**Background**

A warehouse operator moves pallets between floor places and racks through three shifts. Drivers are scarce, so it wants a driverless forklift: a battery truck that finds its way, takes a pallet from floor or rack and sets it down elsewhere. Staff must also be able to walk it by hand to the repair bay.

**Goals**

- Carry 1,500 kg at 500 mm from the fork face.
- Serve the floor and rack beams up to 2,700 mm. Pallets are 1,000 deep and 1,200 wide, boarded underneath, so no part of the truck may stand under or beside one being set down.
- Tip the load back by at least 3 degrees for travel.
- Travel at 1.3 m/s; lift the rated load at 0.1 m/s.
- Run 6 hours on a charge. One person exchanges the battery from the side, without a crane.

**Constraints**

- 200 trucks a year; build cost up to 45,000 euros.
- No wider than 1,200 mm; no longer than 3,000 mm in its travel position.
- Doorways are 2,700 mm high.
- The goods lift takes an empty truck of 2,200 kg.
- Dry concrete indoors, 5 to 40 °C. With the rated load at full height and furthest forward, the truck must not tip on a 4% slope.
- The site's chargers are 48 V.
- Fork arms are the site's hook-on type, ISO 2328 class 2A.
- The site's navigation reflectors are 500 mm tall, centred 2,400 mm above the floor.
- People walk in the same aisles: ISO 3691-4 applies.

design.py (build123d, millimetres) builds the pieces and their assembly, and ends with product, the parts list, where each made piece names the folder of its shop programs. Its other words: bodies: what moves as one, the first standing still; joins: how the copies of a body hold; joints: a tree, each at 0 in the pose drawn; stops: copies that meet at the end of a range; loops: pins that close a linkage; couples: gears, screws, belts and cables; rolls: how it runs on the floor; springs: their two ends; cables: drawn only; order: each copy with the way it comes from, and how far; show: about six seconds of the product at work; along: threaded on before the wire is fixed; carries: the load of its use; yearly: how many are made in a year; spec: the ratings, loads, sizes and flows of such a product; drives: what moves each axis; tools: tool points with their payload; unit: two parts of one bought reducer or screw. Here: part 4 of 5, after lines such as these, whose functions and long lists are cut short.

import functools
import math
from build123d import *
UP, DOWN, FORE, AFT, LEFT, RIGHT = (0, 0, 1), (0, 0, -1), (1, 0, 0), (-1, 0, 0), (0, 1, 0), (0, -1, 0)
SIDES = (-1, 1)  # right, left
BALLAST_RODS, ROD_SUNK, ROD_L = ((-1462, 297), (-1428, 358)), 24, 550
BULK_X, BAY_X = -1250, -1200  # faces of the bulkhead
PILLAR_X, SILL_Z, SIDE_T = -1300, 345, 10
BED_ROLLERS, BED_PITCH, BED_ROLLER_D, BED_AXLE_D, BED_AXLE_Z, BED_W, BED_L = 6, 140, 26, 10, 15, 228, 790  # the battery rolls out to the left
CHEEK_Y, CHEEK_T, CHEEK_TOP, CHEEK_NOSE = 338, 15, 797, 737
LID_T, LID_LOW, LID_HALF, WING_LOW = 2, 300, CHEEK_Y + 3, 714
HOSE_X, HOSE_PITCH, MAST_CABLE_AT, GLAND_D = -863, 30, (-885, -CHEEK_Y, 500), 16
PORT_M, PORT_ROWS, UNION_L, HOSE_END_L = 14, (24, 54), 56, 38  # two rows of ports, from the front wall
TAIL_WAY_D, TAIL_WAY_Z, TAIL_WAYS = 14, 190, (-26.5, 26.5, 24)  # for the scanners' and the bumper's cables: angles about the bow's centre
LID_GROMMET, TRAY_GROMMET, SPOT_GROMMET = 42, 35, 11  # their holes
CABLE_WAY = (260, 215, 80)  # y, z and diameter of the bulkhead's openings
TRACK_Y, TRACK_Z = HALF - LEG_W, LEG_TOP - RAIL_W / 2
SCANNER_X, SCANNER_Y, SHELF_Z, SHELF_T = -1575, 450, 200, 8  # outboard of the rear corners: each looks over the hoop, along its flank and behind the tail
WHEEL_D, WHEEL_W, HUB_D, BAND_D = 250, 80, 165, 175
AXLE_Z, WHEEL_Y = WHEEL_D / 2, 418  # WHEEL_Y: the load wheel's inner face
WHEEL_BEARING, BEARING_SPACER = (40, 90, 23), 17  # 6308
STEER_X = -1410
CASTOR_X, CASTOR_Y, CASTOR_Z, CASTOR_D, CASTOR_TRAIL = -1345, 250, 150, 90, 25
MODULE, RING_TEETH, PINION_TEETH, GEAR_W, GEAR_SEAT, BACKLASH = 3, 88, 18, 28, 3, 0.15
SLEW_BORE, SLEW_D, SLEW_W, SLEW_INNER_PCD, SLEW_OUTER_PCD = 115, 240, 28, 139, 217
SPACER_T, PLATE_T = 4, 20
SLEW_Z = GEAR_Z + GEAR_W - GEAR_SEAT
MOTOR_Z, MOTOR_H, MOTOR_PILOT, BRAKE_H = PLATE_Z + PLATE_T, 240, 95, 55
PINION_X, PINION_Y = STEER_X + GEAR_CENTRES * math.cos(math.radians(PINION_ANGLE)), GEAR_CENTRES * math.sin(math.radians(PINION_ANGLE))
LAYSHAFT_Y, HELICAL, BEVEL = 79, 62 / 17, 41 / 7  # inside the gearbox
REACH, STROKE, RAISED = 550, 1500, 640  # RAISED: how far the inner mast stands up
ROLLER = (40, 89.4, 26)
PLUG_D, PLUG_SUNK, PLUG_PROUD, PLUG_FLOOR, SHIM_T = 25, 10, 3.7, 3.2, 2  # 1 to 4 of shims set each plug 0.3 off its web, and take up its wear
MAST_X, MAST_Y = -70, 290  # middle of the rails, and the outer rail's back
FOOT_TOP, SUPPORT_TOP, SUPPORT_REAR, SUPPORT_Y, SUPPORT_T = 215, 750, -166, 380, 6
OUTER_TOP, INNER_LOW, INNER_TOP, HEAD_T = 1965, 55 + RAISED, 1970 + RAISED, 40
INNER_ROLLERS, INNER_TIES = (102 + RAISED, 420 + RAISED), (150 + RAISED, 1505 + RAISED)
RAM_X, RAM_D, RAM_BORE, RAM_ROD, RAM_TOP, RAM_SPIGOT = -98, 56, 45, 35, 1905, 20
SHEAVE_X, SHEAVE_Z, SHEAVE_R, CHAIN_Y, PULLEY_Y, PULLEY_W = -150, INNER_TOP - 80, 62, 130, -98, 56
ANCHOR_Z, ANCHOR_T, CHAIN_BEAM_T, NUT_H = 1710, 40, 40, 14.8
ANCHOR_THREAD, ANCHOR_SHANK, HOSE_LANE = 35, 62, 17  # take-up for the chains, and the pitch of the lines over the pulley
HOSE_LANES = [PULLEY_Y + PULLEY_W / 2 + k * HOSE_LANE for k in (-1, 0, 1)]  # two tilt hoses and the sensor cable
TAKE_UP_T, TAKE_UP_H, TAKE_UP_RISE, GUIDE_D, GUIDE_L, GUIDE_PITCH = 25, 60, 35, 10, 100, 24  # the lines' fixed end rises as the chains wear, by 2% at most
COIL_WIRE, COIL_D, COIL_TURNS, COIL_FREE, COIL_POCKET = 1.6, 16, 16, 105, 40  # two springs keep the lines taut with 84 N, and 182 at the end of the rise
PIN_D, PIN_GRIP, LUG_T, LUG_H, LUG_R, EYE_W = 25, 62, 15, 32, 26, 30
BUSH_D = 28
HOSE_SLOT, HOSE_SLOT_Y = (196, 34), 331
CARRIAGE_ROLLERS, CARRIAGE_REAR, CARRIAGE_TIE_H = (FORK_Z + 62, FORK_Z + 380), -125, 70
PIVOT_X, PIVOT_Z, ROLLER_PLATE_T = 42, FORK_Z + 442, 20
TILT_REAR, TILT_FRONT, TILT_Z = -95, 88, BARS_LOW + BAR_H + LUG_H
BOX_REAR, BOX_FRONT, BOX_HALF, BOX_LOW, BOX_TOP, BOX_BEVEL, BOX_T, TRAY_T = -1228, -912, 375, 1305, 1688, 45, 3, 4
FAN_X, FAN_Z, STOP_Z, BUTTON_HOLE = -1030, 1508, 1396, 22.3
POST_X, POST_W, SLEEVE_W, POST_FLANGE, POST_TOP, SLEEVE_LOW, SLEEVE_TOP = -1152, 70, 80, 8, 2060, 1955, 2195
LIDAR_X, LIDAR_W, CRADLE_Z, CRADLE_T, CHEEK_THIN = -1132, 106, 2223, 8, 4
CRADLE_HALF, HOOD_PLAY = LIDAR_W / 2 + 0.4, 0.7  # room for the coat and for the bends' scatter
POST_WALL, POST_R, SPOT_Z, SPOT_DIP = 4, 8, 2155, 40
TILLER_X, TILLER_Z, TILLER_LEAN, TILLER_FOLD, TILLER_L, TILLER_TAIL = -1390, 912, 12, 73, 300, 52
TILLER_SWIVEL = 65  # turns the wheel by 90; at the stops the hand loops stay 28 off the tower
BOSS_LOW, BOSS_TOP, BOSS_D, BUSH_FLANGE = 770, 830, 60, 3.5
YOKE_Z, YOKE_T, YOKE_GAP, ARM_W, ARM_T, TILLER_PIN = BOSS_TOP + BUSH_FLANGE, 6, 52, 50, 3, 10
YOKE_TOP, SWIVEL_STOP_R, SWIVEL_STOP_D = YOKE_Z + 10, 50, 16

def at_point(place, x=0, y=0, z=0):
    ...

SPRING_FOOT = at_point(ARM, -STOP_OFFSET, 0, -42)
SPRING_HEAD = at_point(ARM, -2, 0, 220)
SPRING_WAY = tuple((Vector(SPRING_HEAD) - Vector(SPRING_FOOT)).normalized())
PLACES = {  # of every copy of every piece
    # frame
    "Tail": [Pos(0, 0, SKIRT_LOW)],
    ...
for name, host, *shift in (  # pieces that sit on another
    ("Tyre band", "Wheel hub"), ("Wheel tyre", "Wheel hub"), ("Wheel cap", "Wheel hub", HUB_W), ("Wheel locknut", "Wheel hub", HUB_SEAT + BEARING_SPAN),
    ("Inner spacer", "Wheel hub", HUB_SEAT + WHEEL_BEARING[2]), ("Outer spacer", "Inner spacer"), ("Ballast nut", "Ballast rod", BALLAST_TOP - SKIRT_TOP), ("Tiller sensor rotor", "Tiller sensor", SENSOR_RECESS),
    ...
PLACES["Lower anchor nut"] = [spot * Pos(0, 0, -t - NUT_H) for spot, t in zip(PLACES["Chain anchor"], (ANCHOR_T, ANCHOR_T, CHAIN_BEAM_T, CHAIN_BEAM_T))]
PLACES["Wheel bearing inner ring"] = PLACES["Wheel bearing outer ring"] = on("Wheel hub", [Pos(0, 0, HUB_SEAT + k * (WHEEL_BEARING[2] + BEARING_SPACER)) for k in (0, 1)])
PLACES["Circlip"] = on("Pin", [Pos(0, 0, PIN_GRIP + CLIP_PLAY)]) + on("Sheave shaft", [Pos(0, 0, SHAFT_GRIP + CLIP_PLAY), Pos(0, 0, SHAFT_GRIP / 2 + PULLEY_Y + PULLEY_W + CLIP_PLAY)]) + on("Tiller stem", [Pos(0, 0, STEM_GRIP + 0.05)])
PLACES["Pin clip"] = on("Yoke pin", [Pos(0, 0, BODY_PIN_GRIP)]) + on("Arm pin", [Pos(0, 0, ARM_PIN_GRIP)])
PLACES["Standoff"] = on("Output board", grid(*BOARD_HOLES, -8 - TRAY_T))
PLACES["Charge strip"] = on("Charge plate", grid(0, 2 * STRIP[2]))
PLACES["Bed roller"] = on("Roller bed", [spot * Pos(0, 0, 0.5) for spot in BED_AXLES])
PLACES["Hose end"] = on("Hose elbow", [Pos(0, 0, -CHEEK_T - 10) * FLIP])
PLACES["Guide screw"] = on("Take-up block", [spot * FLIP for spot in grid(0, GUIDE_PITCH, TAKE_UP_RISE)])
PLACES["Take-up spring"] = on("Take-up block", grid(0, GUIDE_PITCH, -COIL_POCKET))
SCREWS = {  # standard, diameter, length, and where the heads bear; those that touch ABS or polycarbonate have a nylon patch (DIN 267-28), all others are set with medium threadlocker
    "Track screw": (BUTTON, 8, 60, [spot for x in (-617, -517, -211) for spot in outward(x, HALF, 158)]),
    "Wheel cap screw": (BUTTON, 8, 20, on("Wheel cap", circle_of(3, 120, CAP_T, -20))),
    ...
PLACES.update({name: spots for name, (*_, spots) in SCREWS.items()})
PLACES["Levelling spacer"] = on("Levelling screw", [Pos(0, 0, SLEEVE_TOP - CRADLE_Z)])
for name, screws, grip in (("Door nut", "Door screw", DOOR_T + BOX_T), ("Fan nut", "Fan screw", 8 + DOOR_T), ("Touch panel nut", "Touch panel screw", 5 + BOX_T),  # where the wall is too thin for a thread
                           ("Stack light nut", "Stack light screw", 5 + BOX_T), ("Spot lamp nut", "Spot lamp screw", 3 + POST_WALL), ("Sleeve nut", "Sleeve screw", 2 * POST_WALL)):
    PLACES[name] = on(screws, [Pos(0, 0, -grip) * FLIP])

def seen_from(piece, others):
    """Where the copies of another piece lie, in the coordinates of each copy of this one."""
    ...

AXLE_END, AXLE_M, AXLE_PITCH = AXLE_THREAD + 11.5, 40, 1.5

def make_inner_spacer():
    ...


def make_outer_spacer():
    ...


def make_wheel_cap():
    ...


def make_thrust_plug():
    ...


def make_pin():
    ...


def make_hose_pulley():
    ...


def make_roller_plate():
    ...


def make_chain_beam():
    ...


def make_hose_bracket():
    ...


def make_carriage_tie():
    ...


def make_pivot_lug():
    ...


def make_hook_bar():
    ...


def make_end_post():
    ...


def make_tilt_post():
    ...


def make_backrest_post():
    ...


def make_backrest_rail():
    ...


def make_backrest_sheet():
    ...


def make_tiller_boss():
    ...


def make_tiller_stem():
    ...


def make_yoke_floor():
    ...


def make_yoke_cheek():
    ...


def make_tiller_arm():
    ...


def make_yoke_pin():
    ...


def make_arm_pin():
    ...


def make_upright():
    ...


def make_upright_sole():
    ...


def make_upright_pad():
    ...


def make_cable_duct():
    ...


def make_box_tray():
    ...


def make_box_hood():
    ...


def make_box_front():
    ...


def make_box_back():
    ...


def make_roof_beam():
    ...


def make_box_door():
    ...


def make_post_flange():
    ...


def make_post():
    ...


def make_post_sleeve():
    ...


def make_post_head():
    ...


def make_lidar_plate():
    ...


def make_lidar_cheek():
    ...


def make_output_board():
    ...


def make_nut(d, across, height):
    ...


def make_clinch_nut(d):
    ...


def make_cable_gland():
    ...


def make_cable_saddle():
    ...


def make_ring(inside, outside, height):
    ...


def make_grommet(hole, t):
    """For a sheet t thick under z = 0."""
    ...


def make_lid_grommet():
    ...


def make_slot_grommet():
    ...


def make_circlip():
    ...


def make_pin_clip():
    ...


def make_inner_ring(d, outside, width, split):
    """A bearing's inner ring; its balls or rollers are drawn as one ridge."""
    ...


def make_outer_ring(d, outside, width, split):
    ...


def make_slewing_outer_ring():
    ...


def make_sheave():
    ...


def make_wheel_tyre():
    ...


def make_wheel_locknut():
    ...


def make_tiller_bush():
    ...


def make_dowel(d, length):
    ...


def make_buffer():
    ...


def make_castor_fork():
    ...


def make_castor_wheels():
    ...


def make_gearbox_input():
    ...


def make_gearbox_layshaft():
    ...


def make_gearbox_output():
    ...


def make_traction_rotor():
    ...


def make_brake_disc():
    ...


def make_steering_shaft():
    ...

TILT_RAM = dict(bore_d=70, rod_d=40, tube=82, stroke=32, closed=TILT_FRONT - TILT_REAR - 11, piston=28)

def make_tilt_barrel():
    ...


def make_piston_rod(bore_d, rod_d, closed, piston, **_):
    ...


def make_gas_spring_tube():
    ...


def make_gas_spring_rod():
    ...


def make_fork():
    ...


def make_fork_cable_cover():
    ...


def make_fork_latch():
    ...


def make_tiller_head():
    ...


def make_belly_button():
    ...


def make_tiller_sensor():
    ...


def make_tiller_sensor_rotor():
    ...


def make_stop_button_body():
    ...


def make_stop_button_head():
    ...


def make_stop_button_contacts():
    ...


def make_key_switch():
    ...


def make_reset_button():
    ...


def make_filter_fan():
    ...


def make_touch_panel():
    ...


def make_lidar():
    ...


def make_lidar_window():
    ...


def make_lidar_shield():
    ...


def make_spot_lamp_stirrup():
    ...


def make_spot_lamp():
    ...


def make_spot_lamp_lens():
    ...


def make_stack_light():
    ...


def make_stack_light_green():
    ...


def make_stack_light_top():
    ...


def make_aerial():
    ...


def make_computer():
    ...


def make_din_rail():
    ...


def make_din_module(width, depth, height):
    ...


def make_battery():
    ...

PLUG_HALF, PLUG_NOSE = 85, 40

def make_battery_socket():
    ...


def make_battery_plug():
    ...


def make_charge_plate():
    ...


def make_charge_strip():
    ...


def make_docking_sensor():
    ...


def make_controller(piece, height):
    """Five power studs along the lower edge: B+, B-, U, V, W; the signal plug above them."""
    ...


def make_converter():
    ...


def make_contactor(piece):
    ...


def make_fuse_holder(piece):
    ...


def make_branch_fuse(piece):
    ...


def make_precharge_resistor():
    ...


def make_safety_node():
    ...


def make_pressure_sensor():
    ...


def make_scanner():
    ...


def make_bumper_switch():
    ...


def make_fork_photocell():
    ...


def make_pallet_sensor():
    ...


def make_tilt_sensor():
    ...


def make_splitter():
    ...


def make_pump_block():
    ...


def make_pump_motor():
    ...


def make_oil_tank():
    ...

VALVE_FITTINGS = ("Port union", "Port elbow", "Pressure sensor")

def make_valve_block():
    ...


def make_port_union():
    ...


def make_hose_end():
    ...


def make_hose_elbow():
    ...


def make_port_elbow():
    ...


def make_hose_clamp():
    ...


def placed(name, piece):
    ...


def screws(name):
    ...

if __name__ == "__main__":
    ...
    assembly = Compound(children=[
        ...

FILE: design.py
        *placed("Hose pulley", make_hose_pulley()),  # Hose pulley
        *placed("Roller plate", make_roller_plate()),  # Roller plate
        *placed("Chain beam", make_chain_beam()),  # Chain beam
        *placed("Carriage tie", make_carriage_tie()),  # Carriage tie
        *placed("Hose bracket", make_hose_bracket()),  # Hose bracket
        *placed("Pivot bush", make_ring(PIN_D, BUSH_D, ROLLER_PLATE_T)),  # Pivot bush
        *placed("Pivot lug", make_pivot_lug()),  # Pivot lug
        *placed("Hook bar", make_hook_bar()),  # Hook bar
        *placed("End post", make_end_post()),  # End post
        *placed("Tilt post", make_tilt_post()),  # Tilt post
        *placed("Pin", make_pin()),  # Pin
        *placed("Tilt barrel", make_tilt_barrel()),  # Tilt barrel
        *placed("Tilt rod", make_piston_rod(**TILT_RAM)),  # Tilt rod
        *placed("Fork", make_fork()),  # Fork
        *placed("Fork photocell", make_fork_photocell()),  # Fork photocell
        *placed("Fork cable cover", make_fork_cable_cover()),  # Fork cable cover
        *placed("Tilt sensor", make_tilt_sensor()),  # Tilt sensor
        *placed("Pallet sensor", make_pallet_sensor()),  # Pallet sensor
        *placed("Splitter", make_splitter()),  # Splitter
        *placed("Backrest post", make_backrest_post()),  # Backrest post
        *placed("Backrest rail", make_backrest_rail()),  # Backrest rail
        *placed("Backrest sheet", make_backrest_sheet()),  # Backrest sheet
        *placed("Tiller boss", make_tiller_boss()),  # Tiller boss
        *placed("Tiller bush", make_tiller_bush()),  # Tiller bush
        *placed("Tiller stem", make_tiller_stem()),  # Tiller stem
        *placed("Yoke floor", make_yoke_floor()),  # Yoke floor
        *placed("Yoke cheek", make_yoke_cheek()),  # Yoke cheek
        *placed("Swivel stop", make_dowel(SWIVEL_STOP_D, 35)),  # Swivel stop
        *placed("Tiller sensor", make_tiller_sensor()),  # Tiller sensor
        *placed("Tiller sensor rotor", make_tiller_sensor_rotor()),  # Tiller sensor rotor
        *placed("Tiller arm", make_tiller_arm()),  # Tiller arm
        *placed("Tiller head", make_tiller_head()),  # Tiller head
        *placed("Yoke pin", make_yoke_pin()),  # Yoke pin
        *placed("Arm pin", make_arm_pin()),  # Arm pin
        *placed("Gas spring tube", make_gas_spring_tube()),  # Gas spring tube
        *placed("Gas spring rod", make_gas_spring_rod()),  # Gas spring rod
        *placed("Upright", make_upright()),  # Upright
        *placed("Upright sole", make_upright_sole()),  # Upright sole
        *placed("Upright pad", make_upright_pad()),  # Upright pad
        *placed("Cable duct", make_cable_duct()),  # Cable duct
        *placed("Box tray", make_box_tray()),  # Box tray
        *placed("Box hood", make_box_hood()),  # Box hood
        *placed("Box front", make_box_front()),  # Box front
        *placed("Box back", make_box_back()),  # Box back
        *placed("Roof beam", make_roof_beam()),  # Roof beam
        *placed("Box door", make_box_door()),  # Box door
        *placed("Filter fan", make_filter_fan()),  # Filter fan
        *placed("Stop legend", make_ring(BUTTON_HOLE, 60, 1)),  # Stop legend
        *placed("Stop button body", make_stop_button_body()),  # Stop button body
        *placed("Stop button nut", make_ring(22, 29, -6)),  # Stop button nut
        *placed("Touch panel", make_touch_panel()),  # Touch panel
        *placed("Key switch", make_key_switch()),  # Key switch
        *placed("Reset button", make_reset_button()),  # Reset button
        *placed("Post flange", make_post_flange()),  # Post flange
        *placed("Post", make_post()),  # Post
        *placed("Post sleeve", make_post_sleeve()),  # Post sleeve
        *placed("Post head", make_post_head()),  # Post head
        *placed("Lidar plate", make_lidar_plate()),  # Lidar plate
        *placed("Lidar cheek", make_lidar_cheek()),  # Lidar cheek
        *placed("Lidar", make_lidar()),  # Lidar
        *placed("Spot lamp stirrup", make_spot_lamp_stirrup()),  # Spot lamp stirrup
        *placed("Stack light", make_stack_light()),  # Stack light
        *placed("Aerial", make_aerial()),  # Aerial
        *placed("Computer", make_computer()),  # Computer
        *placed("Output board", make_output_board()),  # Output board
        *placed("DIN rail", make_din_rail()),  # DIN rail
        *placed("Safety relay", make_din_module(45, 100, 115)),  # Safety relay
        *placed("Radio", make_din_module(40, 90, 105)),  # Radio
        *placed("Terminal block", make_din_module(62, 64, 52)),  # Terminal block
        *placed("Battery", make_battery()),  # Battery
        *placed("Battery socket", make_battery_socket()),  # Battery socket
        *placed("Battery plug", make_battery_plug()),  # Battery plug
        *placed("Charge plate", make_charge_plate()),  # Charge plate
        *placed("Traction controller", make_controller("Traction controller", 190)),  # Traction controller
        *placed("Steering controller", make_controller("Steering controller", 120)),  # Steering controller
        *placed("Converter", make_converter()),  # Converter
        *placed("Pump controller", make_controller("Pump controller", 190)),  # Pump controller
        *placed("Main contactor", make_contactor("Main contactor")),  # Main contactor
        *placed("Fuse holder", make_fuse_holder("Fuse holder")),  # Fuse holder
        *placed("Charge fuse", make_fuse_holder("Charge fuse")),  # Charge fuse
        *placed("Precharge resistor", make_precharge_resistor()),  # Precharge resistor
        *placed("Safety node", make_safety_node()),  # Safety node
        *placed("Charge contactor", make_contactor("Charge contactor")),  # Charge contactor
        *placed("Control fuse", make_branch_fuse("Control fuse")),  # Control fuse
        *placed("Steering fuse", make_branch_fuse("Steering fuse")),  # Steering fuse
        *placed("Scanner", make_scanner()),  # Scanner
        *placed("Bumper switch", make_bumper_switch()),  # Bumper switch
        *placed("Pump block", make_pump_block()),  # Pump block
        *placed("Valve block", make_valve_block()),  # Valve block
        *placed("Port union", make_port_union()),  # Port union
        *placed("Port elbow", make_port_elbow()),  # Port elbow
        *placed("Hose end", make_hose_end()),  # Hose end
        *placed("Pressure sensor", make_pressure_sensor()),  # Pressure sensor
        *placed("Hose elbow", make_hose_elbow()),  # Hose elbow
        *placed("Cable gland", make_cable_gland()),  # Cable gland
        *placed("Cable saddle", make_cable_saddle()),  # Cable saddle
        *placed("Cable plug", make_ring(5, TAIL_WAY_D + 0.5, -20)),  # Cable plug
        *placed("Charge lead plug", make_ring(10, TAIL_WAY_D + 0.5, -SIDE_T)),  # Charge lead plug
        *placed("Bulkhead grommet", make_grommet(CABLE_WAY[2], BAY_X - BULK_X)),  # Bulkhead grommet
        *placed("Spot lamp grommet", make_grommet(SPOT_GROMMET, POST_WALL)),  # Spot lamp grommet
        *placed("Lid grommet", make_lid_grommet()),  # Lid grommet
        *placed("Tray grommet", make_grommet(TRAY_GROMMET, TRAY_T)),  # Tray grommet
        *placed("Hose grommet", make_slot_grommet()),  # Hose grommet
        *placed("Cap washer", make_ring(6.4, 18, 1.6)),  # Cap washer
        *placed("Hose clamp", make_hose_clamp()),  # Hose clamp
        *placed("Tyre band", make_ring(HUB_D, BAND_D, WHEEL_W)),  # Tyre band
        *placed("Wheel tyre", make_wheel_tyre()),  # Wheel tyre
        *placed("Wheel cap", make_wheel_cap()),  # Wheel cap
        *placed("Wheel locknut", make_wheel_locknut()),  # Wheel locknut
        *placed("Inner spacer", make_inner_spacer()),  # Inner spacer
        *placed("Outer spacer", make_outer_spacer()),  # Outer spacer
        *placed("Castor fork", make_castor_fork()),  # Castor fork
        *placed("Castor wheels", make_castor_wheels()),  # Castor wheels
        *placed("Slewing outer ring", make_slewing_outer_ring()),  # Slewing outer ring
        *placed("Gearbox input", make_gearbox_input()),  # Gearbox input
        *placed("Gearbox layshaft", make_gearbox_layshaft()),  # Gearbox layshaft
        *placed("Gearbox output", make_gearbox_output()),  # Gearbox output
        *placed("Traction rotor", make_traction_rotor()),  # Traction rotor
        *placed("Brake disc", make_brake_disc()),  # Brake disc
        *placed("Steering shaft", make_steering_shaft()),  # Steering shaft
        *placed("Pinion washer", make_ring(6.4, 30, 2)),  # Pinion washer
        *placed("Thrust plug", make_thrust_plug()),  # Thrust plug
        *placed("Plug shim", make_ring(6, 24, SHIM_T)),  # Plug shim
        *placed("Roller inner ring", make_inner_ring(*ROLLER, 58)),  # Roller inner ring
        *placed("Roller outer ring", make_outer_ring(*ROLLER, 58)),  # Roller outer ring
        *placed("Buffer", make_buffer()),  # Buffer
        *placed("Sheave", make_sheave()),  # Sheave
        *placed("Fork latch", make_fork_latch()),  # Fork latch
        *placed("Belly button", make_belly_button()),  # Belly button
        *placed("Stop button head", make_stop_button_head()),  # Stop button head
        *placed("Stop button contacts", make_stop_button_contacts()),  # Stop button contacts
        *placed("Key switch nut", make_ring(22, 29, -6)),  # Key switch nut
        *placed("Reset button nut", make_ring(22, 29, -6)),  # Reset button nut
        *placed("Lidar window", make_lidar_window()),  # Lidar window
        *placed("Lidar shield", make_lidar_shield()),  # Lidar shield
        *placed("Spot lamp", make_spot_lamp()),  # Spot lamp
        *placed("Spot lamp lens", make_spot_lamp_lens()),  # Spot lamp lens
        *placed("Stack light green", make_stack_light_green()),  # Stack light green
        *placed("Stack light top", make_stack_light_top()),  # Stack light top
        *placed("Aerial nut", make_nut(12, 18, 6)),  # Aerial nut
        *placed("Docking sensor", make_docking_sensor()),  # Docking sensor
        *placed("Pump motor", make_pump_motor()),  # Pump motor
        *placed("Oil tank", make_oil_tank()),  # Oil tank
        *placed("Elbow nut", make_nut(16, 24, 8)),  # Elbow nut
        *placed("Upper anchor nut", make_nut(16, 24, NUT_H)),  # Upper anchor nut
        *placed("Lower anchor nut", make_nut(16, 24, NUT_H)),  # Lower anchor nut
        *placed("Wheel bearing inner ring", make_inner_ring(*WHEEL_BEARING, 62)),  # Wheel bearing inner ring
        *placed("Wheel bearing outer ring", make_outer_ring(*WHEEL_BEARING, 62)),  # Wheel bearing outer ring
        *placed("Circlip", make_circlip()),  # Circlip
        *placed("Pin clip", make_pin_clip()),  # Pin clip
        *placed("Standoff", make_ring(3, 4.2, 12)),  # Standoff
        *placed("Charge strip", make_charge_strip()),  # Charge strip
        *screws("Track screw"),  # Track screw
        *screws("Wheel cap screw"),  # Wheel cap screw
        *screws("Castor screw"),  # Castor screw
        *screws("Slewing inner screw"),  # Slewing inner screw
        *screws("Slewing outer screw"),  # Slewing outer screw
        *screws("Wheel bolt"),  # Wheel bolt
        *screws("Motor screw"),  # Motor screw
        *screws("Brake screw"),  # Brake screw
        *screws("Encoder screw"),  # Encoder screw
        *screws("Gearmotor screw"),  # Gearmotor screw
        *screws("Pinion screw"),  # Pinion screw
        *screws("Drive plate screw"),  # Drive plate screw
        *screws("Reach stop screw"),  # Reach stop screw
        *screws("Reach encoder screw"),  # Reach encoder screw
        *screws("Strap screw"),  # Strap screw
        *screws("Cylinder foot screw"),  # Cylinder foot screw
        *screws("Thrust screw"),  # Thrust screw
        *screws("Rod bolt"),  # Rod bolt
        *screws("Height encoder screw"),  # Height encoder screw
        *screws("Photocell screw"),  # Photocell screw
        *screws("Pallet sensor screw"),  # Pallet sensor screw
        *screws("Tilt sensor screw"),  # Tilt sensor screw
        *screws("Splitter screw"),  # Splitter screw
        *screws("Wire screw"),  # Wire screw
        *screws("Backrest bolt"),  # Backrest bolt
        *screws("Backrest screw"),  # Backrest screw
        *screws("Top plate screw"),  # Top plate screw
        *screws("Tiller sensor screw"),  # Tiller sensor screw
        *screws("Tiller head screw"),  # Tiller head screw
        *screws("Upright screw"),  # Upright screw
        *screws("Tray screw"),  # Tray screw
        *screws("Hood screw"),  # Hood screw
        *screws("Door screw"),  # Door screw
        *screws("Fan screw"),  # Fan screw
        *screws("Touch panel screw"),  # Touch panel screw
        *screws("Post screw"),  # Post screw
        *screws("Sleeve screw"),  # Sleeve screw
        *screws("Levelling screw"),  # Levelling screw
        *screws("Lidar screw"),  # Lidar screw
        *screws("Spot lamp screw"),  # Spot lamp screw
        *screws("Stack light screw"),  # Stack light screw
        *screws("Computer screw"),  # Computer screw
        *screws("Board screw"),  # Board screw
        *screws("DIN rail screw"),  # DIN rail screw
        *screws("Battery keeper screw"),  # Battery keeper screw
        *screws("Keeper heel screw"),  # Keeper heel screw
        *screws("Gate screw"),  # Gate screw
        *screws("Bed screw"),  # Bed screw
        *screws("Plug screw"),  # Plug screw
        *screws("Charge plate screw"),  # Charge plate screw
        *screws("Controller screw"),  # Controller screw
        *screws("Panel screw"),  # Panel screw
        *screws("Node screw"),  # Node screw
        *screws("Saddle screw"),  # Saddle screw
        *screws("Hose grip screw"),  # Hose grip screw
        *screws("Scanner screw"),  # Scanner screw
        *screws("Bumper switch screw"),  # Bumper switch screw
        *screws("Pump screw"),  # Pump screw
        *screws("Pump tie screw"),  # Pump tie screw
        *screws("Valve screw"),  # Valve screw
        *screws("Hose clamp screw"),  # Hose clamp screw
        *screws("Hoop screw"),  # Hoop screw
        *screws("Cover screw"),  # Cover screw
        *screws("Cap screw"),  # Cap screw
        *screws("Lid screw"),  # Lid screw
        *placed("Levelling spacer", make_ring(6.4, 14, CRADLE_Z - SLEEVE_TOP - POST_FLANGE)),  # Levelling spacer
        *placed("Door nut", make_clinch_nut(4)),  # Door nut
        *placed("Fan nut", make_clinch_nut(4)),  # Fan nut
        *placed("Touch panel nut", make_clinch_nut(4)),  # Touch panel nut
        *placed("Stack light nut", make_clinch_nut(4)),  # Stack light nut
        *placed("Spot lamp nut", make_clinch_nut(6)),  # Spot lamp nut
        *placed("Sleeve nut", make_nut(8, 13, 6.8)),  # Sleeve nut
    ])


# ---------------------------------------------------------------- product
S355, S235, DC01, CRMO = "structural steel S355", "mild steel S235", "steel DC01", "alloy steel 42CrMo4"
BLACK, RED, ZINC, STEEL, BLACKENED, DARK = "#17191f paint", "#9c2230 paint", "zinc steel", "steel", "blackened steel", "black plastic"
MADE = {
    "Tail": (S235, BLACK), "Bulkhead": (S235, BLACK), "Castor seat": (S355, BLACK), "Drive bracket": (S355, BLACK), "Reach lug": (S355, BLACK), "Leg tube": (S355, BLACK),
    "Leg track": (S355, BLACK), "Stub axle": (S355, BLACK), "Guard cheek": (S235, BLACK), "Wheel guard": (S235, BLACK), "Side plate": (S355, BLACK),
    "Open side plate": (S355, BLACK), "Front shelf": (S235, BLACK), "Leg shelf": (S235, BLACK), "Counterweight": (S235, BLACK), "Ballast plate": (S235, BLACK), "Battery keeper": (S355, BLACK), "Battery gate": (S355, BLACK),
    "Plain mast support": (S235, BLACK), "Inner spacer": (S355, STEEL), "Outer spacer": (S355, STEEL),
    "Battery floor": (S355, BLACK), "Front wall": (S355, BLACK), "Hose cheek": (S355, BLACK), "Plain cheek": (S355, BLACK), "Cover tab": (S235, BLACK),
    "Scanner shelf": (S235, BLACK), "Top plate": (S355, BLACK), "Rear cover": ("ABS", "#9c2230 plastic"), "Rear cap": ("ABS", "black plastic"),
    "Front lid": (DC01, "#3a3d44 paint"), "Hoop": ("PC", DARK), "Hoop clamp": (S235, ZINC), "Wheel hub": (S355, BLACK), "Wheel cap": (S355, BLACK),
    "Drive plate": (S355, ZINC), "Slewing spacer": (S235, ZINC), "Ring gear": (CRMO, BLACKENED), "Steering pinion": (CRMO, BLACKENED), "Base plate": (S355, BLACK),
    "Side beam": (S355, BLACK), "Cross member": (S355, BLACK), "Outer rail": (S355, BLACK), "Foot plate": (S355, BLACK), "Mast support": (S235, BLACK),
    "Lower tie": (S355, BLACK), "Splitter tab": (S235, BLACK), "Tie cheek": (S355, BLACK), "Anchor bar": (S355, BLACK), "Pin lug": (S355, BLACK),
    "Roller stub": (S355, BLACK), "Thrust plug": ("phosphor bronze", "bronze"), "Reach stop": (S235, BLACK), "Cylinder strap": (S235, ZINC), "Inner rail": (S355, BLACK),
    "Top beam": (S355, BLACK), "Inner tie": (S355, BLACK), "Sheave lug": (S355, BLACK), "Pin": (CRMO, BLACKENED), "Sheave shaft": (CRMO, BLACKENED),
    "Hose pulley": ("acetal (POM)", "black plastic"), "Roller plate": (S355, BLACK), "Chain beam": (S355, BLACK), "Carriage tie": (S355, BLACK),
    "Pivot lug": (S355, BLACK), "Hook bar": (S355, BLACK), "End post": (S355, BLACK), "Tilt post": (S355, BLACK),
    "Backrest post": (S235, BLACK), "Backrest rail": (S235, BLACK), "Backrest sheet": (S235, BLACK), "Tiller boss": (S355, BLACK), "Tiller stem": (S355, BLACK),
    "Yoke floor": (S355, BLACK), "Yoke cheek": (S235, BLACK), "Tiller arm": (S235, BLACK), "Yoke pin": (CRMO, ZINC), "Arm pin": (CRMO, ZINC), "Upright": (S355, BLACK),
    "Upright sole": (S355, BLACK), "Upright pad": (S355, BLACK), "Cable duct": (S235, BLACK), "Box tray": (DC01, BLACK), "Box hood": (DC01, RED),
    "Box front": (DC01, RED), "Box back": (DC01, RED), "Roof beam": (S235, RED), "Box door": (DC01, RED), "Post flange": (S235, BLACK), "Post": (S235, BLACK),
    "Post sleeve": (S235, BLACK), "Post head": (S235, BLACK), "Lidar plate": (S235, BLACK), "Lidar cheek": (S235, BLACK), "Output board": ("FR4", "green plastic"),
    "Upright seat": (S355, BLACK), "Lid wing": (DC01, "#3a3d44 paint"), "Grip tab": (S235, BLACK), "Hose bracket": (S355, BLACK), "Take-up block": (S235, ZINC), "Take-up spring": ("spring steel", BLACKENED),
}


def unit(name, **parts):
    """The parts of one bought unit: material, finish, grams and threads."""
    return {piece.replace("_", " "): {"bought": name, "material": material, "finish": finish, "grams": grams, **({"threads": threads[0]} if threads else {})} for piece, (material, finish, grams, *threads) in parts.items()}


def thread(d, z0, z1, male=False, pitch=None, at=Location()):
    return [{"male": male, "d": d, "pitch": pitch or {3: 0.5, 4: 0.7, 5: 0.8, 6: 1, 8: 1.25, 10: 1.5, 12: 1.75, 16: 2}[d], "from": at_point(at, z=z0), "to": at_point(at, z=z1)}]


def tapped(piece, screws, grip, within=1500):
    """The threads of a bought part, under screws that first pass through grip mm of something else."""
    _, d, length, _ = SCREWS[screws]
    return [hole for spot in seen_from(piece, screws) if len(PLACES[piece]) == 1 or abs(spot.position.Y) < 100 and abs(spot.position.X) < within for hole in thread(d, -grip, -length - d // 2, at=spot)]


def ports(piece, *fittings):
    """The threads of a bought part, under the fittings that are screwed into it."""
    return [hole for fitting in fittings for spot in seen_from(piece, fitting) if abs(spot.position.X) < 120 and abs(spot.position.Y) < 100 for hole in thread(PORT_M, 0, -15, pitch=1.5, at=spot)]


PORT_STUD = thread(PORT_M, -12, 0, True, 1.5)
BOUGHT = {
    **unit("press-on polyurethane tyre 250 x 80 x 165, on a steel band", Tyre_band=("steel", ZINC, 1680), Wheel_tyre=("TPU", "#d5d9e0 plastic", 2400)),
    **unit("ball bearing 6308-2RS, 40 x 90 x 23, static 24 kN", Wheel_bearing_inner_ring=("bearing steel", STEEL, 240), Wheel_bearing_outer_ring=("bearing steel", STEEL, 395)),
    **unit("locknut KM8 M40 x 1.5, self-locking", Wheel_locknut=("steel", STEEL, 85, thread(AXLE_M, 0, 9, pitch=AXLE_PITCH))),
    **unit("steel foot 56 with stud M16 x 24, 2000 kg", Stability_foot=("steel", ZINC, 220, thread(16, 0, 24, True))),
    **unit("sprung twin-wheel castor 90, polyurethane, 500 kg, spring set by a screw to 40 kg", Castor_plate=("steel", ZINC, 900), Castor_fork=("steel", BLACK, 2000), Castor_wheels=("TPU", "#d5d9e0 plastic", 1500)),
    **unit("bolted crossed roller bearing 115 x 240 x 28, static 135 kN", Slewing_inner_ring=("bearing steel", "ground steel", 2829, tapped("Slewing inner ring", "Slewing inner screw", PLATE_T + SPACER_T)), Slewing_outer_ring=("bearing steel", "ground steel", 3971)),
    **unit("helical bevel wheel drive gearbox 21.4:1, 700 N m, wheel load 1500 kg", Gearbox_case=("cast iron", "dark grey paint", 22000, tapped("Gearbox case", "Slewing outer screw", SLEW_W - 8.6 + GEAR_W - GEAR_SEAT)),
           Gearbox_input=("steel", STEEL, 280), Gearbox_layshaft=("steel", STEEL, 2200), Gearbox_output=("steel", STEEL, 4000, [hole for spot in seen_from("Gearbox output", "Wheel bolt") for hole in thread(12, -12, -26, at=spot)])),
    **unit("polyurethane drive wheel 250 x 80, 5 holes on 90", Drive_wheel=("TPU", "#c9793a plastic", 7500)),
    **unit("AC traction motor 48 V 3 kW 2800 rpm, 10.2 N m, with temperature sensor", Traction_stator=("aluminium", "#2a2c30 paint", 17000, tapped("Traction stator", "Brake screw", BRAKE_H)), Traction_rotor=("steel", STEEL, 11000)),
    **unit("spring-applied brake 32 N m, 24 V 40 W, bore 20, with flange", Brake_body=("steel", ZINC, 4200, tapped("Brake body", "Encoder screw", 3)), Brake_disc=("steel", "black linings", 415)),
    **unit("hollow-shaft safety encoder 58, two channels of 1024 lines, 24 V", Motor_encoder=("aluminium", "aluminium", 200)),
    **unit("servo gearmotor 48 V 500 W, planetary 50:1, multiturn absolute encoder", Steering_gearmotor=("aluminium", "aluminium", 5200), Steering_shaft=("steel", STEEL, 520, tapped("Steering shaft", "Pinion screw", 2.5))),
    **unit("washer 6.4 x 30 x 2", Pinion_washer=("steel", ZINC, 11)),
    **unit("mast roller bearing 40 x 89.4 x 26, sealed, static 70 kN", Roller_inner_ring=("bearing steel", STEEL, 310), Roller_outer_ring=("bearing steel", STEEL, 670)),
    **unit("peelable shim pack 6 x 24 x 2", Plug_shim=("steel", STEEL, 7)),
    **unit("rubber buffer 20 x 15, stud M6", Buffer_stud=("steel", ZINC, 8, thread(6, 0, -12, True)), Buffer=("rubber", "black rubber", 5)),
    **unit("hydraulic cylinder 50/30 x 560, eye ends for 25 mm pins, 180 bar", Reach_barrel=("steel", BLACK, 5900), Reach_rod=("steel, hard chromed", "chrome", 4300)),
    **unit("hydraulic cylinder 70/40 x 32, eye ends for 25 mm pins, load-holding valve, 180 bar", Tilt_barrel=("steel", BLACK, 3000, ports("Tilt barrel", "Port union")), Tilt_rod=("steel, hard chromed", "chrome", 1900)),
    **unit("single-acting hydraulic lift cylinder 45/35 x 1500, hose-burst valve, 180 bar", Lift_barrel=("steel", BLACK, 14000, tapped("Lift barrel", "Cylinder foot screw", SUPPORT_T + 0.3)), Lift_rod=("steel, hard chromed", "chrome", 13000, tapped("Lift rod", "Rod bolt", HEAD_T))),
    **unit("leaf chain sheave with roller bearing 25 x 108 x 30, for BL534", Sheave_bearing=("bearing steel", STEEL, 480), Sheave=("steel", "blackened steel", 1700)),
    **unit("leaf chain anchor bolt BL534, M16", Chain_anchor=("steel", "blackened steel", 220, thread(16, -ANCHOR_SHANK, ANCHOR_THREAD, True))),
    **unit("wrapped composite bush 25 x 28 x 20", Pivot_bush=("mild steel strip with sintered bronze and PTFE lining", "tin-plated steel", 19)),
    **unit("flanged sintered bush 25 x 32 x 20, flange 39 x 3.5", Tiller_bush=("sintered bronze", "bronze", 50)),
    **unit("shaft circlip DIN 471 25 x 1.2, groove 23.9 x 1.3", Circlip=("spring steel", "blackened spring steel", 2)),
    **unit("forged fork arm ISO 2328 2A, 40 x 122 x 1070, with sprung latch, sensor pockets and covered cable grooves", Fork=(CRMO, BLACK, 55000, tapped("Fork", "Photocell screw", 12)), Fork_latch=("steel", ZINC, 90),
           Fork_cable_cover=("steel", BLACK, 130)),
    **unit("gas spring with eyes 8/18, stroke 80, length 270, 500 N", Gas_spring_tube=("steel", BLACK, 150), Gas_spring_rod=("steel", "chrome", 110)),

    **unit("tiller head with butterfly throttle, lift keys, belly switch and tilt switch, 24 V CAN", Tiller_head=("PA6-GF30", DARK, 1900, tapped("Tiller head", "Tiller head screw", ARM_T)), Belly_button=("PA6", "#8a1f26 plastic", 60)),
    **unit("hollow-shaft magnetic angle sensor, two channels, 24 V", Tiller_sensor=("PBT-GF30", DARK, 95), Tiller_sensor_rotor=("PBT-GF30", DARK, 15)),
    **unit("emergency stop button, latching mushroom 40 for a 22 mm hole, 2 NC, 24 V", Stop_button_body=("PA6", DARK, 14, thread(22, -13, 0, True, 1.5)), Stop_button_head=("PA6", "red plastic", 14),
           Stop_button_nut=("PA6", "grey plastic", 4, thread(22, -6, 0, pitch=1.5)), Stop_button_contacts=("PA6", "grey plastic", 28)),
    **unit("emergency stop legend ring 60", Stop_legend=("PC", "yellow plastic", 3)),
    **unit("key switch for a 22 mm hole, off, automatic and manual, two poles for 24 V and one for 60 V", Key_switch=("zinc alloy", "chrome", 56, thread(22, -16, 0, True, 1.5)), Key_switch_nut=("PA6", "grey plastic", 3, thread(22, -6, 0, pitch=1.5))),
    **unit("reset push button for a 22 mm hole, 1 NO, 24 V", Reset_button=("PA6", "blue plastic", 30, thread(22, -16, 0, True, 1.5)), Reset_button_nut=("PA6", "grey plastic", 3, thread(22, -6, 0, pitch=1.5))),
    **unit("filter fan 116 x 116, 24 V 3 W", Filter_fan=("ABS", "#8d929b plastic", 260)),
    **unit("touch panel 7 inch, 24 V 8 W", Touch_panel=("ABS", DARK, 600)),
    **unit("navigation lidar 360 degrees, 30 m, 24 V 10 W, with sun shield", Lidar=("aluminium", "#1d2830 paint", 1400, tapped("Lidar", "Lidar screw", CRADLE_HALF + CHEEK_THIN - LIDAR_W / 2)), Lidar_window=("PC", "#c8202a plastic", 150), Lidar_shield=("ABS", DARK, 130)),
    **unit("blue warning spot lamp, LED 24 V 10 W, with stirrup", Spot_lamp_stirrup=("stainless steel 304", "stainless steel", 230), Spot_lamp=("aluminium", BLACK, 520), Spot_lamp_lens=("PC", "#3a3fd0 plastic", 50)),
    **unit("stack light 70, three LED tiers and sounder, 24 V 6 W", Stack_light=("PC", DARK, 140), Stack_light_green=("PC", "#22d060 plastic", 110), Stack_light_top=("PC", "#15201f plastic", 380)),
    **unit("WLAN puck aerial, stud M12", Aerial=("ABS", "#9aa3b0 plastic", 80, thread(12, -14, 0, True))),
    **unit("fanless vehicle computer with inertial sensor, 2 x CAN, power-hold relay, 24 V 40 W", Computer=("aluminium", "aluminium", 2600)),
    **unit("DIN rail 35 x 7.5 x 240", DIN_rail=("steel", ZINC, 80)),
    **unit("programmable safety relay PL e, with speed monitor, field switching and safe CAN, 24 V 6 W, DIN rail clip", Safety_relay=("PA6", "yellow plastic", 300)),
    **unit("safe input and output node PL e, safe CAN, ten M12 sockets, 24 V 2 A an output", Safety_node=("PBT-GF30", "yellow plastic", 380)),
    **unit("WLAN client 24 V 6 W, DIN rail clip", Radio=("aluminium", "grey paint", 350)),
    **unit("fused terminal block, 10 ways, 24 V 20 A, DIN rail clip", Terminal_block=("PA6", "grey plastic", 160)),
    **unit("lithium traction battery 48 V 280 Ah in steel tray, with protection, thermistors, shunt, CAN and charge pilot", Battery=("steel", BLACK, 200000)),
    **unit("battery roller bed 240 x 790, six rollers of 26 on needle bearings, 500 kg", Roller_bed=("steel", ZINC, 3200), Bed_roller=("steel", ZINC, 800)),
    **unit("battery plug and socket 350 A, sprung contacts, six auxiliary contacts, pull handle", Battery_socket=("PC", "#9aa0ac plastic", 300), Battery_plug=("PC", "#9aa0ac plastic", 340)),
    **unit("charging contacts 48 V 100 A, two poles, with docking sensor", Charge_plate=("PA6", DARK, 190), Charge_strip=("copper", "#4a3f3a paint", 185), Docking_sensor=("PC", "white plastic", 15)),
    **unit("AC motor controller 48 V 250 A, CAN, 24 V logic supply, safe torque off", Traction_controller=("aluminium", DARK, 2200), Pump_controller=("aluminium", DARK, 2200)),
    **unit("steering servo controller 48 V 40 A, safe CAN, 24 V logic supply, safe torque off", Steering_controller=("aluminium", DARK, 1100)),
    **unit("isolated DC converter 48 V to 24 V 400 W, with remote-on input, 1 mA when off", Converter=("aluminium", "aluminium", 900)),
    **unit("main contactor 48 V 400 A, coil 24 V, with mirror contact", Main_contactor=("PA6", DARK, 650)),
    **unit("precharge resistor 22 ohm 50 W, aluminium housed", Precharge_resistor=("aluminium", "aluminium", 45)),
    **unit("charge contactor 48 V 125 A, coil 24 V", Charge_contactor=("PA6", DARK, 600)),
    **unit("fuse 250 A in holder", Fuse_holder=("PA6", "white plastic", 140)),
    **unit("fuse 125 A in holder", Charge_fuse=("PA6", "white plastic", 140)),
    **unit("bolt-down fuse 15 A 58 V in holder", Control_fuse=("PA6", DARK, 35)),
    **unit("bolt-down fuse 40 A 58 V in holder", Steering_fuse=("PA6", DARK, 35)),
    **unit("safety laser scanner 270 degrees, 3 m, switched fields, with a port for a second scanner, 24 V 4 W", Scanner=("PC", DARK, 450, tapped("Scanner", "Scanner screw", SHELF_T, 100))),
    **unit("slack-cord bumper switch, sprung cam and 2 NC microswitches", Bumper_switch=("PA6", DARK, 220)),
    **unit("draw-wire encoder 1 m, safe CAN, 24 V", Reach_encoder=("aluminium", "#2c2f3a paint", 1500)),
    **unit("draw-wire encoder 3.5 m, safe CAN, 24 V", Height_encoder=("aluminium", BLACK, 700)),
    **unit("inclinometer, 10 degrees each way, to 0.1, CAN, 24 V", Tilt_sensor=("PBT-GF30", DARK, 70)),
    **unit("pressure sensor 250 bar, two channels, M14 x 1.5, 24 V", Pressure_sensor=("stainless steel 304", "stainless steel", 90, PORT_STUD)),
    **unit("fork-tip photocell 24 V", Fork_photocell=("PBT-GF30", DARK, 20)),
    **unit("sensor splitter box, five M12 sockets, 24 V", Splitter=("PBT-GF30", DARK, 90)),
    **unit("pallet laser sensor 24 V", Pallet_sensor=("PBT-GF30", DARK, 110)),
    **unit("hydraulic power unit, AC motor 48 V 3 kW, gear pump 4.5 cm3, 160 bar, tank 7 l", Pump_block=("aluminium", "aluminium", 3600, ports("Pump block", "Port union")), Pump_motor=("steel", "#2a2c30 paint", 15000), Oil_tank=("PA6", "white plastic", 6800, tapped("Oil tank", "Pump tie screw", 60))),
    **unit("solenoid seat valve block, 4 sections, proportional lowering, lift relief 135 bar, tilt throttled, 24 V 20 W each",
           Valve_block=("aluminium", "aluminium", 4200, ports("Valve block", *VALVE_FITTINGS))),
    **unit("straight stud fitting M14 x 1.5 with 12L hose end, for DN6 or DN8", Port_union=("steel", ZINC, 110, PORT_STUD)),
    **unit("adjustable stud elbow M14 x 1.5 with 12L hose end, for DN8", Port_elbow=("steel", ZINC, 160, PORT_STUD)),
    **unit("crimped hose end with swivel nut M16 x 1.5, for DN6 or DN8", Hose_end=("steel", ZINC, 60, thread(16, 0, 9, pitch=1.5))),
    **unit("bulkhead elbow M16 x 1.5 with 12L hose end, for DN6 or DN8", Hose_elbow=("steel", ZINC, 190, thread(16, -CHEEK_T - 18, 0, True, 1.5))),
    **unit("hose clamp, three ways", Hose_clamp=("PP", DARK, 90)),
    **unit("split hose grip, three ways", Hose_grip=("PP", DARK, 25)),
    **unit(f"shoulder screw {GUIDE_D} x {GUIDE_L}, M8, ISO 7379, 12.9", Guide_screw=("alloy steel 12.9", BLACKENED, 76, thread(8, 0, -13, True))),
    **unit("split cable saddle, two ways", Cable_saddle=("PP", DARK, 11)),
    **unit("screw-in gland without locknut, for a tapped M16 x 1.5 hole and a 9 mm cable", Cable_gland=("PA6", DARK, 7, thread(GLAND_D, -8, 0, True, 1.5))),
    **unit("aluminium spacer 6.4 x 14 x 20", Levelling_spacer=("aluminium", "aluminium", 7)),  # the lidar is set level by shims on these, which aren't drawn
    **unit("large washer ISO 7093 6.4 x 18 x 1.6", Cap_washer=("steel", BLACKENED, 3)),
    **unit(f"rubber edge liner with steel clip core, sheet {LID_T}, 130 long", Lid_grommet=("rubber CR", "black rubber", 4)),
    **unit(f"rubber grommet, hole {TRAY_GROMMET}, sheet {TRAY_T}", Tray_grommet=("rubber CR", "black rubber", 4)),
    **unit(f"rubber edge liner, slot {HOSE_SLOT[0]} x {HOSE_SLOT[1]}, sheet {SUPPORT_T}", Hose_grommet=("rubber NBR", "black rubber", 20)),
    **unit(f"rubber sleeve grommet, hole {CABLE_WAY[2]}, wall {BAY_X - BULK_X}", Bulkhead_grommet=("rubber CR", "black rubber", 50)),
    **unit(f"rubber grommet, hole {SPOT_GROMMET}, sheet {POST_WALL}", Spot_lamp_grommet=("rubber CR", "black rubber", 1)),
    **unit(f"slit rubber plug for a {TAIL_WAY_D} mm hole and a 5 mm cable", Cable_plug=("rubber CR", "black rubber", 4)),
    **unit(f"slit rubber plug for a {TAIL_WAY_D} mm hole and a 10 mm cable", Charge_lead_plug=("rubber CR", "black rubber", 1)),
    **unit(f"threaded rod DIN 976 M16 x {ROD_L}, 8.8", Ballast_rod=("steel", ZINC, 730, thread(16, -ROD_SUNK, ROD_L - ROD_SUNK, True))),
    **{name: {"bought": size} for name, size in (("Ballast nut", "ISO4032 M16"), ("Upper anchor nut", "ISO4032 M16"), ("Lower anchor nut", "ISO4032 M16"), ("Aerial nut", "ISO4035 M12"), ("Elbow nut", "ISO4035 M16x1.5"),
                                                 ("Swivel stop", "ISO2338 16x35"), ("Pin clip", "DIN6799 8"), ("Standoff", "STANDOFF M3x12"), ("Sleeve nut", "ISO4032 M8"), ("Spot lamp nut", "CLINCH M6"),
                                                 ("Door nut", "CLINCH M4"), ("Fan nut", "CLINCH M4"), ("Touch panel nut", "CLINCH M4"), ("Stack light nut", "CLINCH M4"))},
    **{name: {"bought": f"{standard} M{d}x{length}"} for name, (standard, d, length, _) in SCREWS.items()},
}
BOUGHT["Circlip"]["flexible"] = True


def every(*pieces):
    return [f"{piece}-{k + 1}" for piece in pieces for k in range(len(PLACES[piece]))]


def some(piece, *numbers):
    return [f"{piece}-{k}" for k in numbers]


def place_of(copy):
    piece, _, number = copy.rpartition("-")
    return PLACES[piece][int(number) - 1]


def rollers(first, *pieces):
    return [f"{piece}-{k}" for piece in pieces for k in range(first, first + 4)]


def grips(*numbers):
    return [copy for k in numbers for copy in some("Hose grip", k) + some("Hose grip screw", 2 * k - 1, 2 * k)]


STUB_SET = ("Roller stub", "Plug shim", "Thrust plug", "Thrust screw", "Roller inner ring")
ANCHOR_SET = ("Chain anchor", "Upper anchor nut", "Lower anchor nut")
BODIES = {
    "chassis": [],
    "drive head": every("Slewing outer ring", "Slewing outer screw", "Ring gear", "Gearbox case"),
    "drive wheel": every("Drive wheel", "Wheel bolt", "Gearbox output"),
    "layshaft": every("Gearbox layshaft"),
    "traction rotor": every("Traction rotor", "Gearbox input", "Brake disc"),
    "steering pinion": every("Steering pinion", "Steering shaft", "Pinion washer", "Pinion screw"),
    "reach carriage": every("Base plate", "Side beam", "Cross member", "Outer rail", "Foot plate", "Mast support", "Plain mast support", "Lower tie", "Splitter tab", "Tie cheek", "Anchor bar", "Grip tab", "Guide screw", "Take-up spring", "Reach rod", "Reach encoder", "Reach encoder screw",
                            "Hose grommet", "Lift barrel", "Cylinder foot screw", "Cylinder strap", "Strap screw", "Height encoder", "Height encoder screw") + rollers(1, *STUB_SET, "Buffer stud", "Buffer") + ["Splitter-1"] + some("Splitter screw", 1, 2) + some("Pin lug", 1, 2) + ["Pin-2", "Circlip-2"] + [c for piece in ANCHOR_SET for c in some(piece, 1, 2)]
    + grips(1, 2),
    "hose take-up": every("Take-up block") + grips(3),
    "inner mast": every("Inner rail", "Top beam", "Inner tie", "Sheave lug", "Sheave shaft", "Sheave bearing", "Lift rod", "Rod bolt") + rollers(5, *STUB_SET) + some("Circlip", 7, 8),
    "hose pulley": every("Hose pulley"),
    "fork carriage": every("Roller plate", "Chain beam", "Carriage tie", "Hose bracket", "Pivot bush") + grips(4) + rollers(9, *STUB_SET) + some("Pin lug", 3, 4) + ["Pin-3", "Circlip-3", "Wire screw-2"] + [c for piece in ANCHOR_SET for c in some(piece, 3, 4)],
    "forks": every("Pivot lug", "Hook bar", "End post", "Tilt post", "Fork", "Fork latch", "Fork cable cover", "Fork photocell", "Photocell screw", "Pallet sensor", "Pallet sensor screw",
                   "Tilt sensor", "Tilt sensor screw", "Backrest post", "Backrest rail", "Backrest sheet", "Backrest bolt", "Backrest screw")
    + some("Pin", 4, 5, 6) + some("Circlip", 4, 5, 6) + ["Splitter-2"] + some("Splitter screw", 3, 4),
    "tilt barrel": every("Tilt barrel") + some("Port union", 8, 9), "tilt rod": every("Tilt rod"),
    "battery plug": every("Battery plug"),
    "tiller yoke": every("Tiller stem", "Tiller sensor rotor", "Yoke floor", "Yoke cheek", "Swivel stop", "Yoke pin") + some("Pin clip", 1, 2, 3) + ["Circlip-9"],
    "tiller": every("Tiller arm", "Tiller head", "Belly button", "Tiller head screw", "Arm pin") + ["Pin clip-4"],
    "gas spring tube": every("Gas spring tube"), "gas spring rod": every("Gas spring rod"),
    **{f"roller {k}": some("Roller outer ring", k) for k in range(1, 13)},
    **{f"bed roller {k}": some("Bed roller", k) for k in range(1, BED_ROLLERS + 1)},
}


def hinge(name, on_body, moves, at, axis, **more):
    return {"name": name, "type": "hinge", "on": on_body, "moves": moves, "at": at, "axis": axis, **more}


def slide(name, on_body, moves, at, axis, travel, **more):
    return {"name": name, "type": "slide", "on": on_body, "moves": moves, "at": at, "axis": axis, "range": travel, **more}


LIFT_RANGE, TILT_RANGE, TAKE_UP_RANGE = [-RAISED, STROKE - RAISED], [-2, 4], [TAKE_UP_RISE + TAKE_UP_H - GUIDE_L, TAKE_UP_RISE]
JOINTS = [
    hinge("steer", "chassis", "drive head", (STEER_X, 0, SLEW_Z + SLEW_W / 2), UP, range=[-90, 90]),
    hinge("drive", "drive head", "drive wheel", (STEER_X, 0, AXLE_Z), LEFT),
    hinge("layshaft", "drive head", "layshaft", (STEER_X, LAYSHAFT_Y, 230), UP),
    hinge("traction rotor", "chassis", "traction rotor", (STEER_X, 0, MOTOR_Z + MOTOR_H / 2), UP),
    hinge("steering pinion", "chassis", "steering pinion", (PINION_X, PINION_Y, MOTOR_Z), UP),
    slide("reach", "chassis", "reach carriage", (MAST_X, 0, TRACK_Z), FORE, [-REACH, 0]),  # it moves in only with the forks over 370 mm, and they sink below that only when it is out: a pallet then clears the leg scanners' shelves by 21
    slide("lift", "reach carriage", "inner mast", (MAST_X, 0, INNER_ROLLERS[0]), UP, LIFT_RANGE),
    slide("carriage", "inner mast", "fork carriage", (MAST_X, 0, CARRIAGE_ROLLERS[0]), UP, LIFT_RANGE),
    hinge("tilt", "fork carriage", "forks", (PIVOT_X, 0, PIVOT_Z), RIGHT, range=TILT_RANGE),
    hinge("tilt barrel", "fork carriage", "tilt barrel", (TILT_REAR, 0, TILT_Z), LEFT),
    slide("tilt rod", "tilt barrel", "tilt rod", (TILT_FRONT, 0, TILT_Z), FORE, [-11, 21]),
    hinge("hose pulley", "inner mast", "hose pulley", (SHEAVE_X, HOSE_LANES[1], SHEAVE_Z), LEFT),
    slide("hose take-up", "reach carriage", "hose take-up", at_point(PLACES["Take-up block"][0], z=-COIL_POCKET), UP, TAKE_UP_RANGE, holds_by="load"),  # the lines hold it against its springs
    slide("battery plug", "chassis", "battery plug", at_point(PLACES["Battery plug"][0], 25, -PLUG_NOSE / 2, 26), RIGHT, [0, PLUG_NOSE + 5], comes_out=True, holds_by=["Battery plug-1", "Battery socket-1"]),
    hinge("tiller swivel", "chassis", "tiller yoke", (TILLER_X, 0, BOSS_TOP), UP, range=[-TILLER_SWIVEL, TILLER_SWIVEL]),
    hinge("tiller fold", "tiller yoke", "tiller", (TILLER_X, 0, TILLER_Z), RIGHT, range=[0, TILLER_FOLD], holds_by="hand"),  # let go, the gas spring stands it up: 13 to 26 N m against its weight's 2 to 11
    hinge("gas spring eye", "tiller", "gas spring tube", SPRING_HEAD, LEFT),
    slide("gas spring", "gas spring tube", "gas spring rod", SPRING_FOOT, SPRING_WAY, [-6, 60]),
    *[hinge(f"roller {k + 1}", ("reach carriage", "inner mast", "fork carriage")[k // 4], f"roller {k + 1}", at_point(spot, z=ROLLER[2] / 2), LEFT) for k, spot in enumerate(PLACES["Roller outer ring"])],
    *[hinge(f"bed roller {k}", "chassis", f"bed roller {k}", at_point(spot, z=BED_W / 2), FORE) for k, spot in enumerate(PLACES["Bed roller"], 1)],
]
for k, (s, side) in enumerate(zip(SIDES, ("right", "left")), 1):
    BODIES |= {f"{side} wheel": [f"{piece}-{k}" for piece in ("Wheel hub", "Tyre band", "Wheel tyre", "Wheel cap", "Outer spacer")] + some("Wheel bearing outer ring", 2 * k - 1, 2 * k) + some("Wheel cap screw", 3 * k - 2, 3 * k - 1, 3 * k),
               f"{side} castor": some("Castor fork", k), f"{side} castor wheels": some("Castor wheels", k), f"{side} sheave": some("Sheave", k)}
    JOINTS += [hinge(f"{side} wheel", "chassis", f"{side} wheel", (0, s * (WHEEL_Y + WHEEL_W / 2), AXLE_Z), LEFT),
               hinge(f"{side} castor", "chassis", f"{side} castor", (CASTOR_X, s * CASTOR_Y, CASTOR_Z - 20), UP),
               hinge(f"{side} castor wheels", f"{side} castor", f"{side} castor wheels", (CASTOR_X - CASTOR_TRAIL, s * CASTOR_Y, CASTOR_D / 2), LEFT),
               hinge(f"{side} sheave", "inner mast", f"{side} sheave", (SHEAVE_X, s * CHAIN_Y, SHEAVE_Z), LEFT)]


def joined(kind, *pairs):
    """Each pair is two pieces, or two lists of copies; the longer list is shared out evenly over the shorter."""
    out = []
    for pair in pairs:
        a, b = sorted((every(p) if isinstance(p, str) else p for p in pair), key=len, reverse=True)
        out += [[copy, b[k * len(b) // len(a)], kind] for k, copy in enumerate(a)]
    return out


SUPPORTS = every("Mast support", "Plain mast support")
JOINS = [
    *joined("weld",  # MAG fillet welds; pin lugs and tilt posts have double-bevel welds, welded through, the posts' dressed flush where the forks slide
            ("Bulkhead", "Tail"), ("Castor seat", "Tail"), ("Castor seat", "Bulkhead"), ("Drive bracket", "Bulkhead"), ("Drive bracket", "Castor seat"), ("Reach lug", "Bulkhead"),
            ("Leg tube", "Tail"), ("Leg track", "Leg tube"), ("Leg shelf", "Leg tube"), ("Stub axle", "Leg tube"), ("Guard cheek", "Leg tube"), ("Wheel guard", "Guard cheek"), ("Side plate", "Bulkhead"), ("Side plate", ["Leg tube-1"]),
            ("Open side plate", "Bulkhead"), ("Open side plate", ["Leg tube-2"]), ("Front wall", "Open side plate"), (["Cover tab-2"], "Open side plate"), (["Front shelf-1"], "Hose cheek"), (["Front shelf-2"], "Plain cheek"),
            ("Battery floor", "Bulkhead"), ("Front wall", "Battery floor"), ("Front wall", "Side plate"), ("Front wall", "Leg tube"), ("Hose cheek", "Front wall"), ("Plain cheek", "Front wall"), (["Cover tab-1"], "Side plate"), ("Scanner shelf", "Tail"),
            ("Upright seat", "Bulkhead"), (["Upright seat-1"], "Side plate"), (["Upright seat-2"], "Open side plate"), ("Lid wing", "Front lid"), ("Grip tab", ["Outer rail-1"]),
            ("Side beam", "Base plate"), ("Cross member", "Side beam"), ("Outer rail", "Base plate"), ("Outer rail", "Side beam"), ("Foot plate", "Side beam"), (SUPPORTS, "Foot plate"), (SUPPORTS, "Outer rail"),
            ("Lower tie", SUPPORTS), ("Splitter tab", "Lower tie"), ("Tie cheek", "Outer rail"), ("Anchor bar", "Tie cheek"), (some("Pin lug", 1, 2), "Base plate"),
            (some("Roller stub", 1, 3), ["Side beam-1"]), (some("Roller stub", 2, 4), ["Side beam-2"]),
            ("Top beam", "Inner rail"), ("Inner tie", ["Inner rail-1"]), ("Inner tie", ["Inner rail-2"]), ("Sheave lug", "Top beam"), (some("Roller stub", 5, 7), ["Inner rail-1"]), (some("Roller stub", 6, 8), ["Inner rail-2"]),
            ("Chain beam", "Roller plate"), ("Carriage tie", ["Roller plate-1"]), ("Carriage tie", ["Roller plate-2"]), ("Hose bracket", ["Roller plate-1"]), (some("Pin lug", 3, 4), "Chain beam"), (some("Roller stub", 9, 11), ["Roller plate-1"]), (some("Roller stub", 10, 12), ["Roller plate-2"]),
            ("End post", ["Hook bar-1"]), ("End post", ["Hook bar-2"]), ("Pivot lug", ["Hook bar-2"]), ("Tilt post", ["Hook bar-1"]), ("Tilt post", ["Hook bar-2"]),
            ("Backrest rail", ["Backrest post-1"]), ("Backrest rail", ["Backrest post-2"]), ("Backrest sheet", "Backrest rail"),
            ("Tiller boss", "Top plate"), ("Tiller stem", "Yoke floor"), ("Yoke cheek", "Yoke floor"), ("Swivel stop", "Yoke floor"), ("Upright", "Upright sole"), ("Upright", "Upright pad"), ("Cable duct", "Upright"),
            ("Box front", "Box hood"), ("Box back", "Box hood"), ("Roof beam", "Box hood"), ("Post", "Post flange"), ("Sleeve nut", "Post"), ("Post head", "Post sleeve"), ("Lidar cheek", "Lidar plate")),
    *joined("press", ("Tyre band", "Wheel hub"), ("Wheel bearing outer ring", "Wheel hub"), ("Wheel bearing inner ring", "Stub axle"), ("Roller inner ring", "Roller stub"),
            ("Pivot bush", "Roller plate"), ("Tiller bush", "Tiller boss"), ("Standoff", "Box tray"),
            ("Door nut", "Box hood"), ("Stack light nut", "Box hood"), ("Touch panel nut", "Box back"), ("Fan nut", "Box door"), ("Spot lamp nut", "Post sleeve"),
            (some("Cable plug", 1, 2, 3), "Tail"), (["Cable plug-4"], "Side plate"), (some("Cable plug", 5, 6), "Leg tube"), ("Charge lead plug", "Side plate")),
    *joined("clamp", ("Safety relay", "DIN rail"), ("Radio", "DIN rail"), ("Terminal block", "DIN rail"), ("Lid grommet", "Front lid")),  # by their own clips
]


def put(what, way=None, travel=60):
    """One step: a piece's copies, a list of copies, or a group."""
    copies = what if isinstance(what, list) else [what] if what[0] == "@" else every(what)
    return [{"put": copies, **({"from": way, "travel": travel} if way else {})}]


def push(what, travel, sense=1, along=()):
    """Each copy comes in along its own z axis, with the pieces of its unit; those that share a direction go in one step."""
    steps = {}
    for copy in every(what) if isinstance(what, str) else what:
        way = tuple(round(sense * (a - b), 5) + 0.0 for a, b in zip(at_point(place_of(copy), z=1), at_point(place_of(copy))))
        steps.setdefault(copy if along else way, (way, []))[1].extend([copy, *[f"{piece}-{copy.rpartition('-')[2]}" for piece in along]])
    return [step for way, copies in steps.values() for step in put(copies, way, travel)]


def screw(*names):
    return [step for name in names for step in push(name, SCREWS[name][2] + 2)]


def sideways(travel, *pieces):
    """The right copy from the right, the left one from the left."""
    return [step for piece in pieces for copy, way in zip(every(piece), (RIGHT, LEFT)) for step in put([copy], way, travel)]


def group(name, *steps):
    return [{"group": name, "steps": [step for part in steps for step in part]}]


def pinned(*numbers):
    return [step for k in numbers for step in push(some("Pin", k), 72, -1) + push(some("Circlip", k), 6)]


def roller_set(first):
    return push(rollers(first, "Roller inner ring"), 32, along=["Roller outer ring"]) + [step for piece in ("Plug shim", "Thrust plug", "Thrust screw") for step in push(rollers(first, piece), 18)]


def lift_cylinder(k, s):
    """From the side, under the hose grips, and then down into the mast support."""
    return [{"put": some("Lift barrel", k) + some("Lift rod", k), "path": [(0, 0, SUPPORT_TOP - FOOT_TOP + RAM_SPIGOT + 15), (0, s * 2 * RAM_D, 0)]}]


def gripped(*numbers):
    return [step for k in numbers for step in push(grips(k)[:1], 20) + push(grips(k)[1:], 32)]


def anchors(*numbers):
    return [step for k in numbers for step in group(f"anchor {k}", put(some("Chain anchor", k)), put(some("Upper anchor nut", k), DOWN, ANCHOR_SHANK + 20)) + put(f"@anchor {k}", UP, ANCHOR_SHANK + 5) + put(some("Lower anchor nut", k), DOWN, 28)]


def keeper(k, way):
    return group(f"keeper {k}", put(some("Battery keeper", k)), push(some("Buffer stud", 4 + k), 16, along=["Buffer"])) + put(f"@keeper {k}", way, 30) + push(some("Battery keeper screw", k), 37) + push(some("Keeper heel screw", k), 22)


def stop_button(k):
    return push(some("Stop button body", k), 20, along=["Stop button head"]) + push(some("Stop button nut", k), 14, -1) + push(some("Stop button contacts", k), 10, -1)
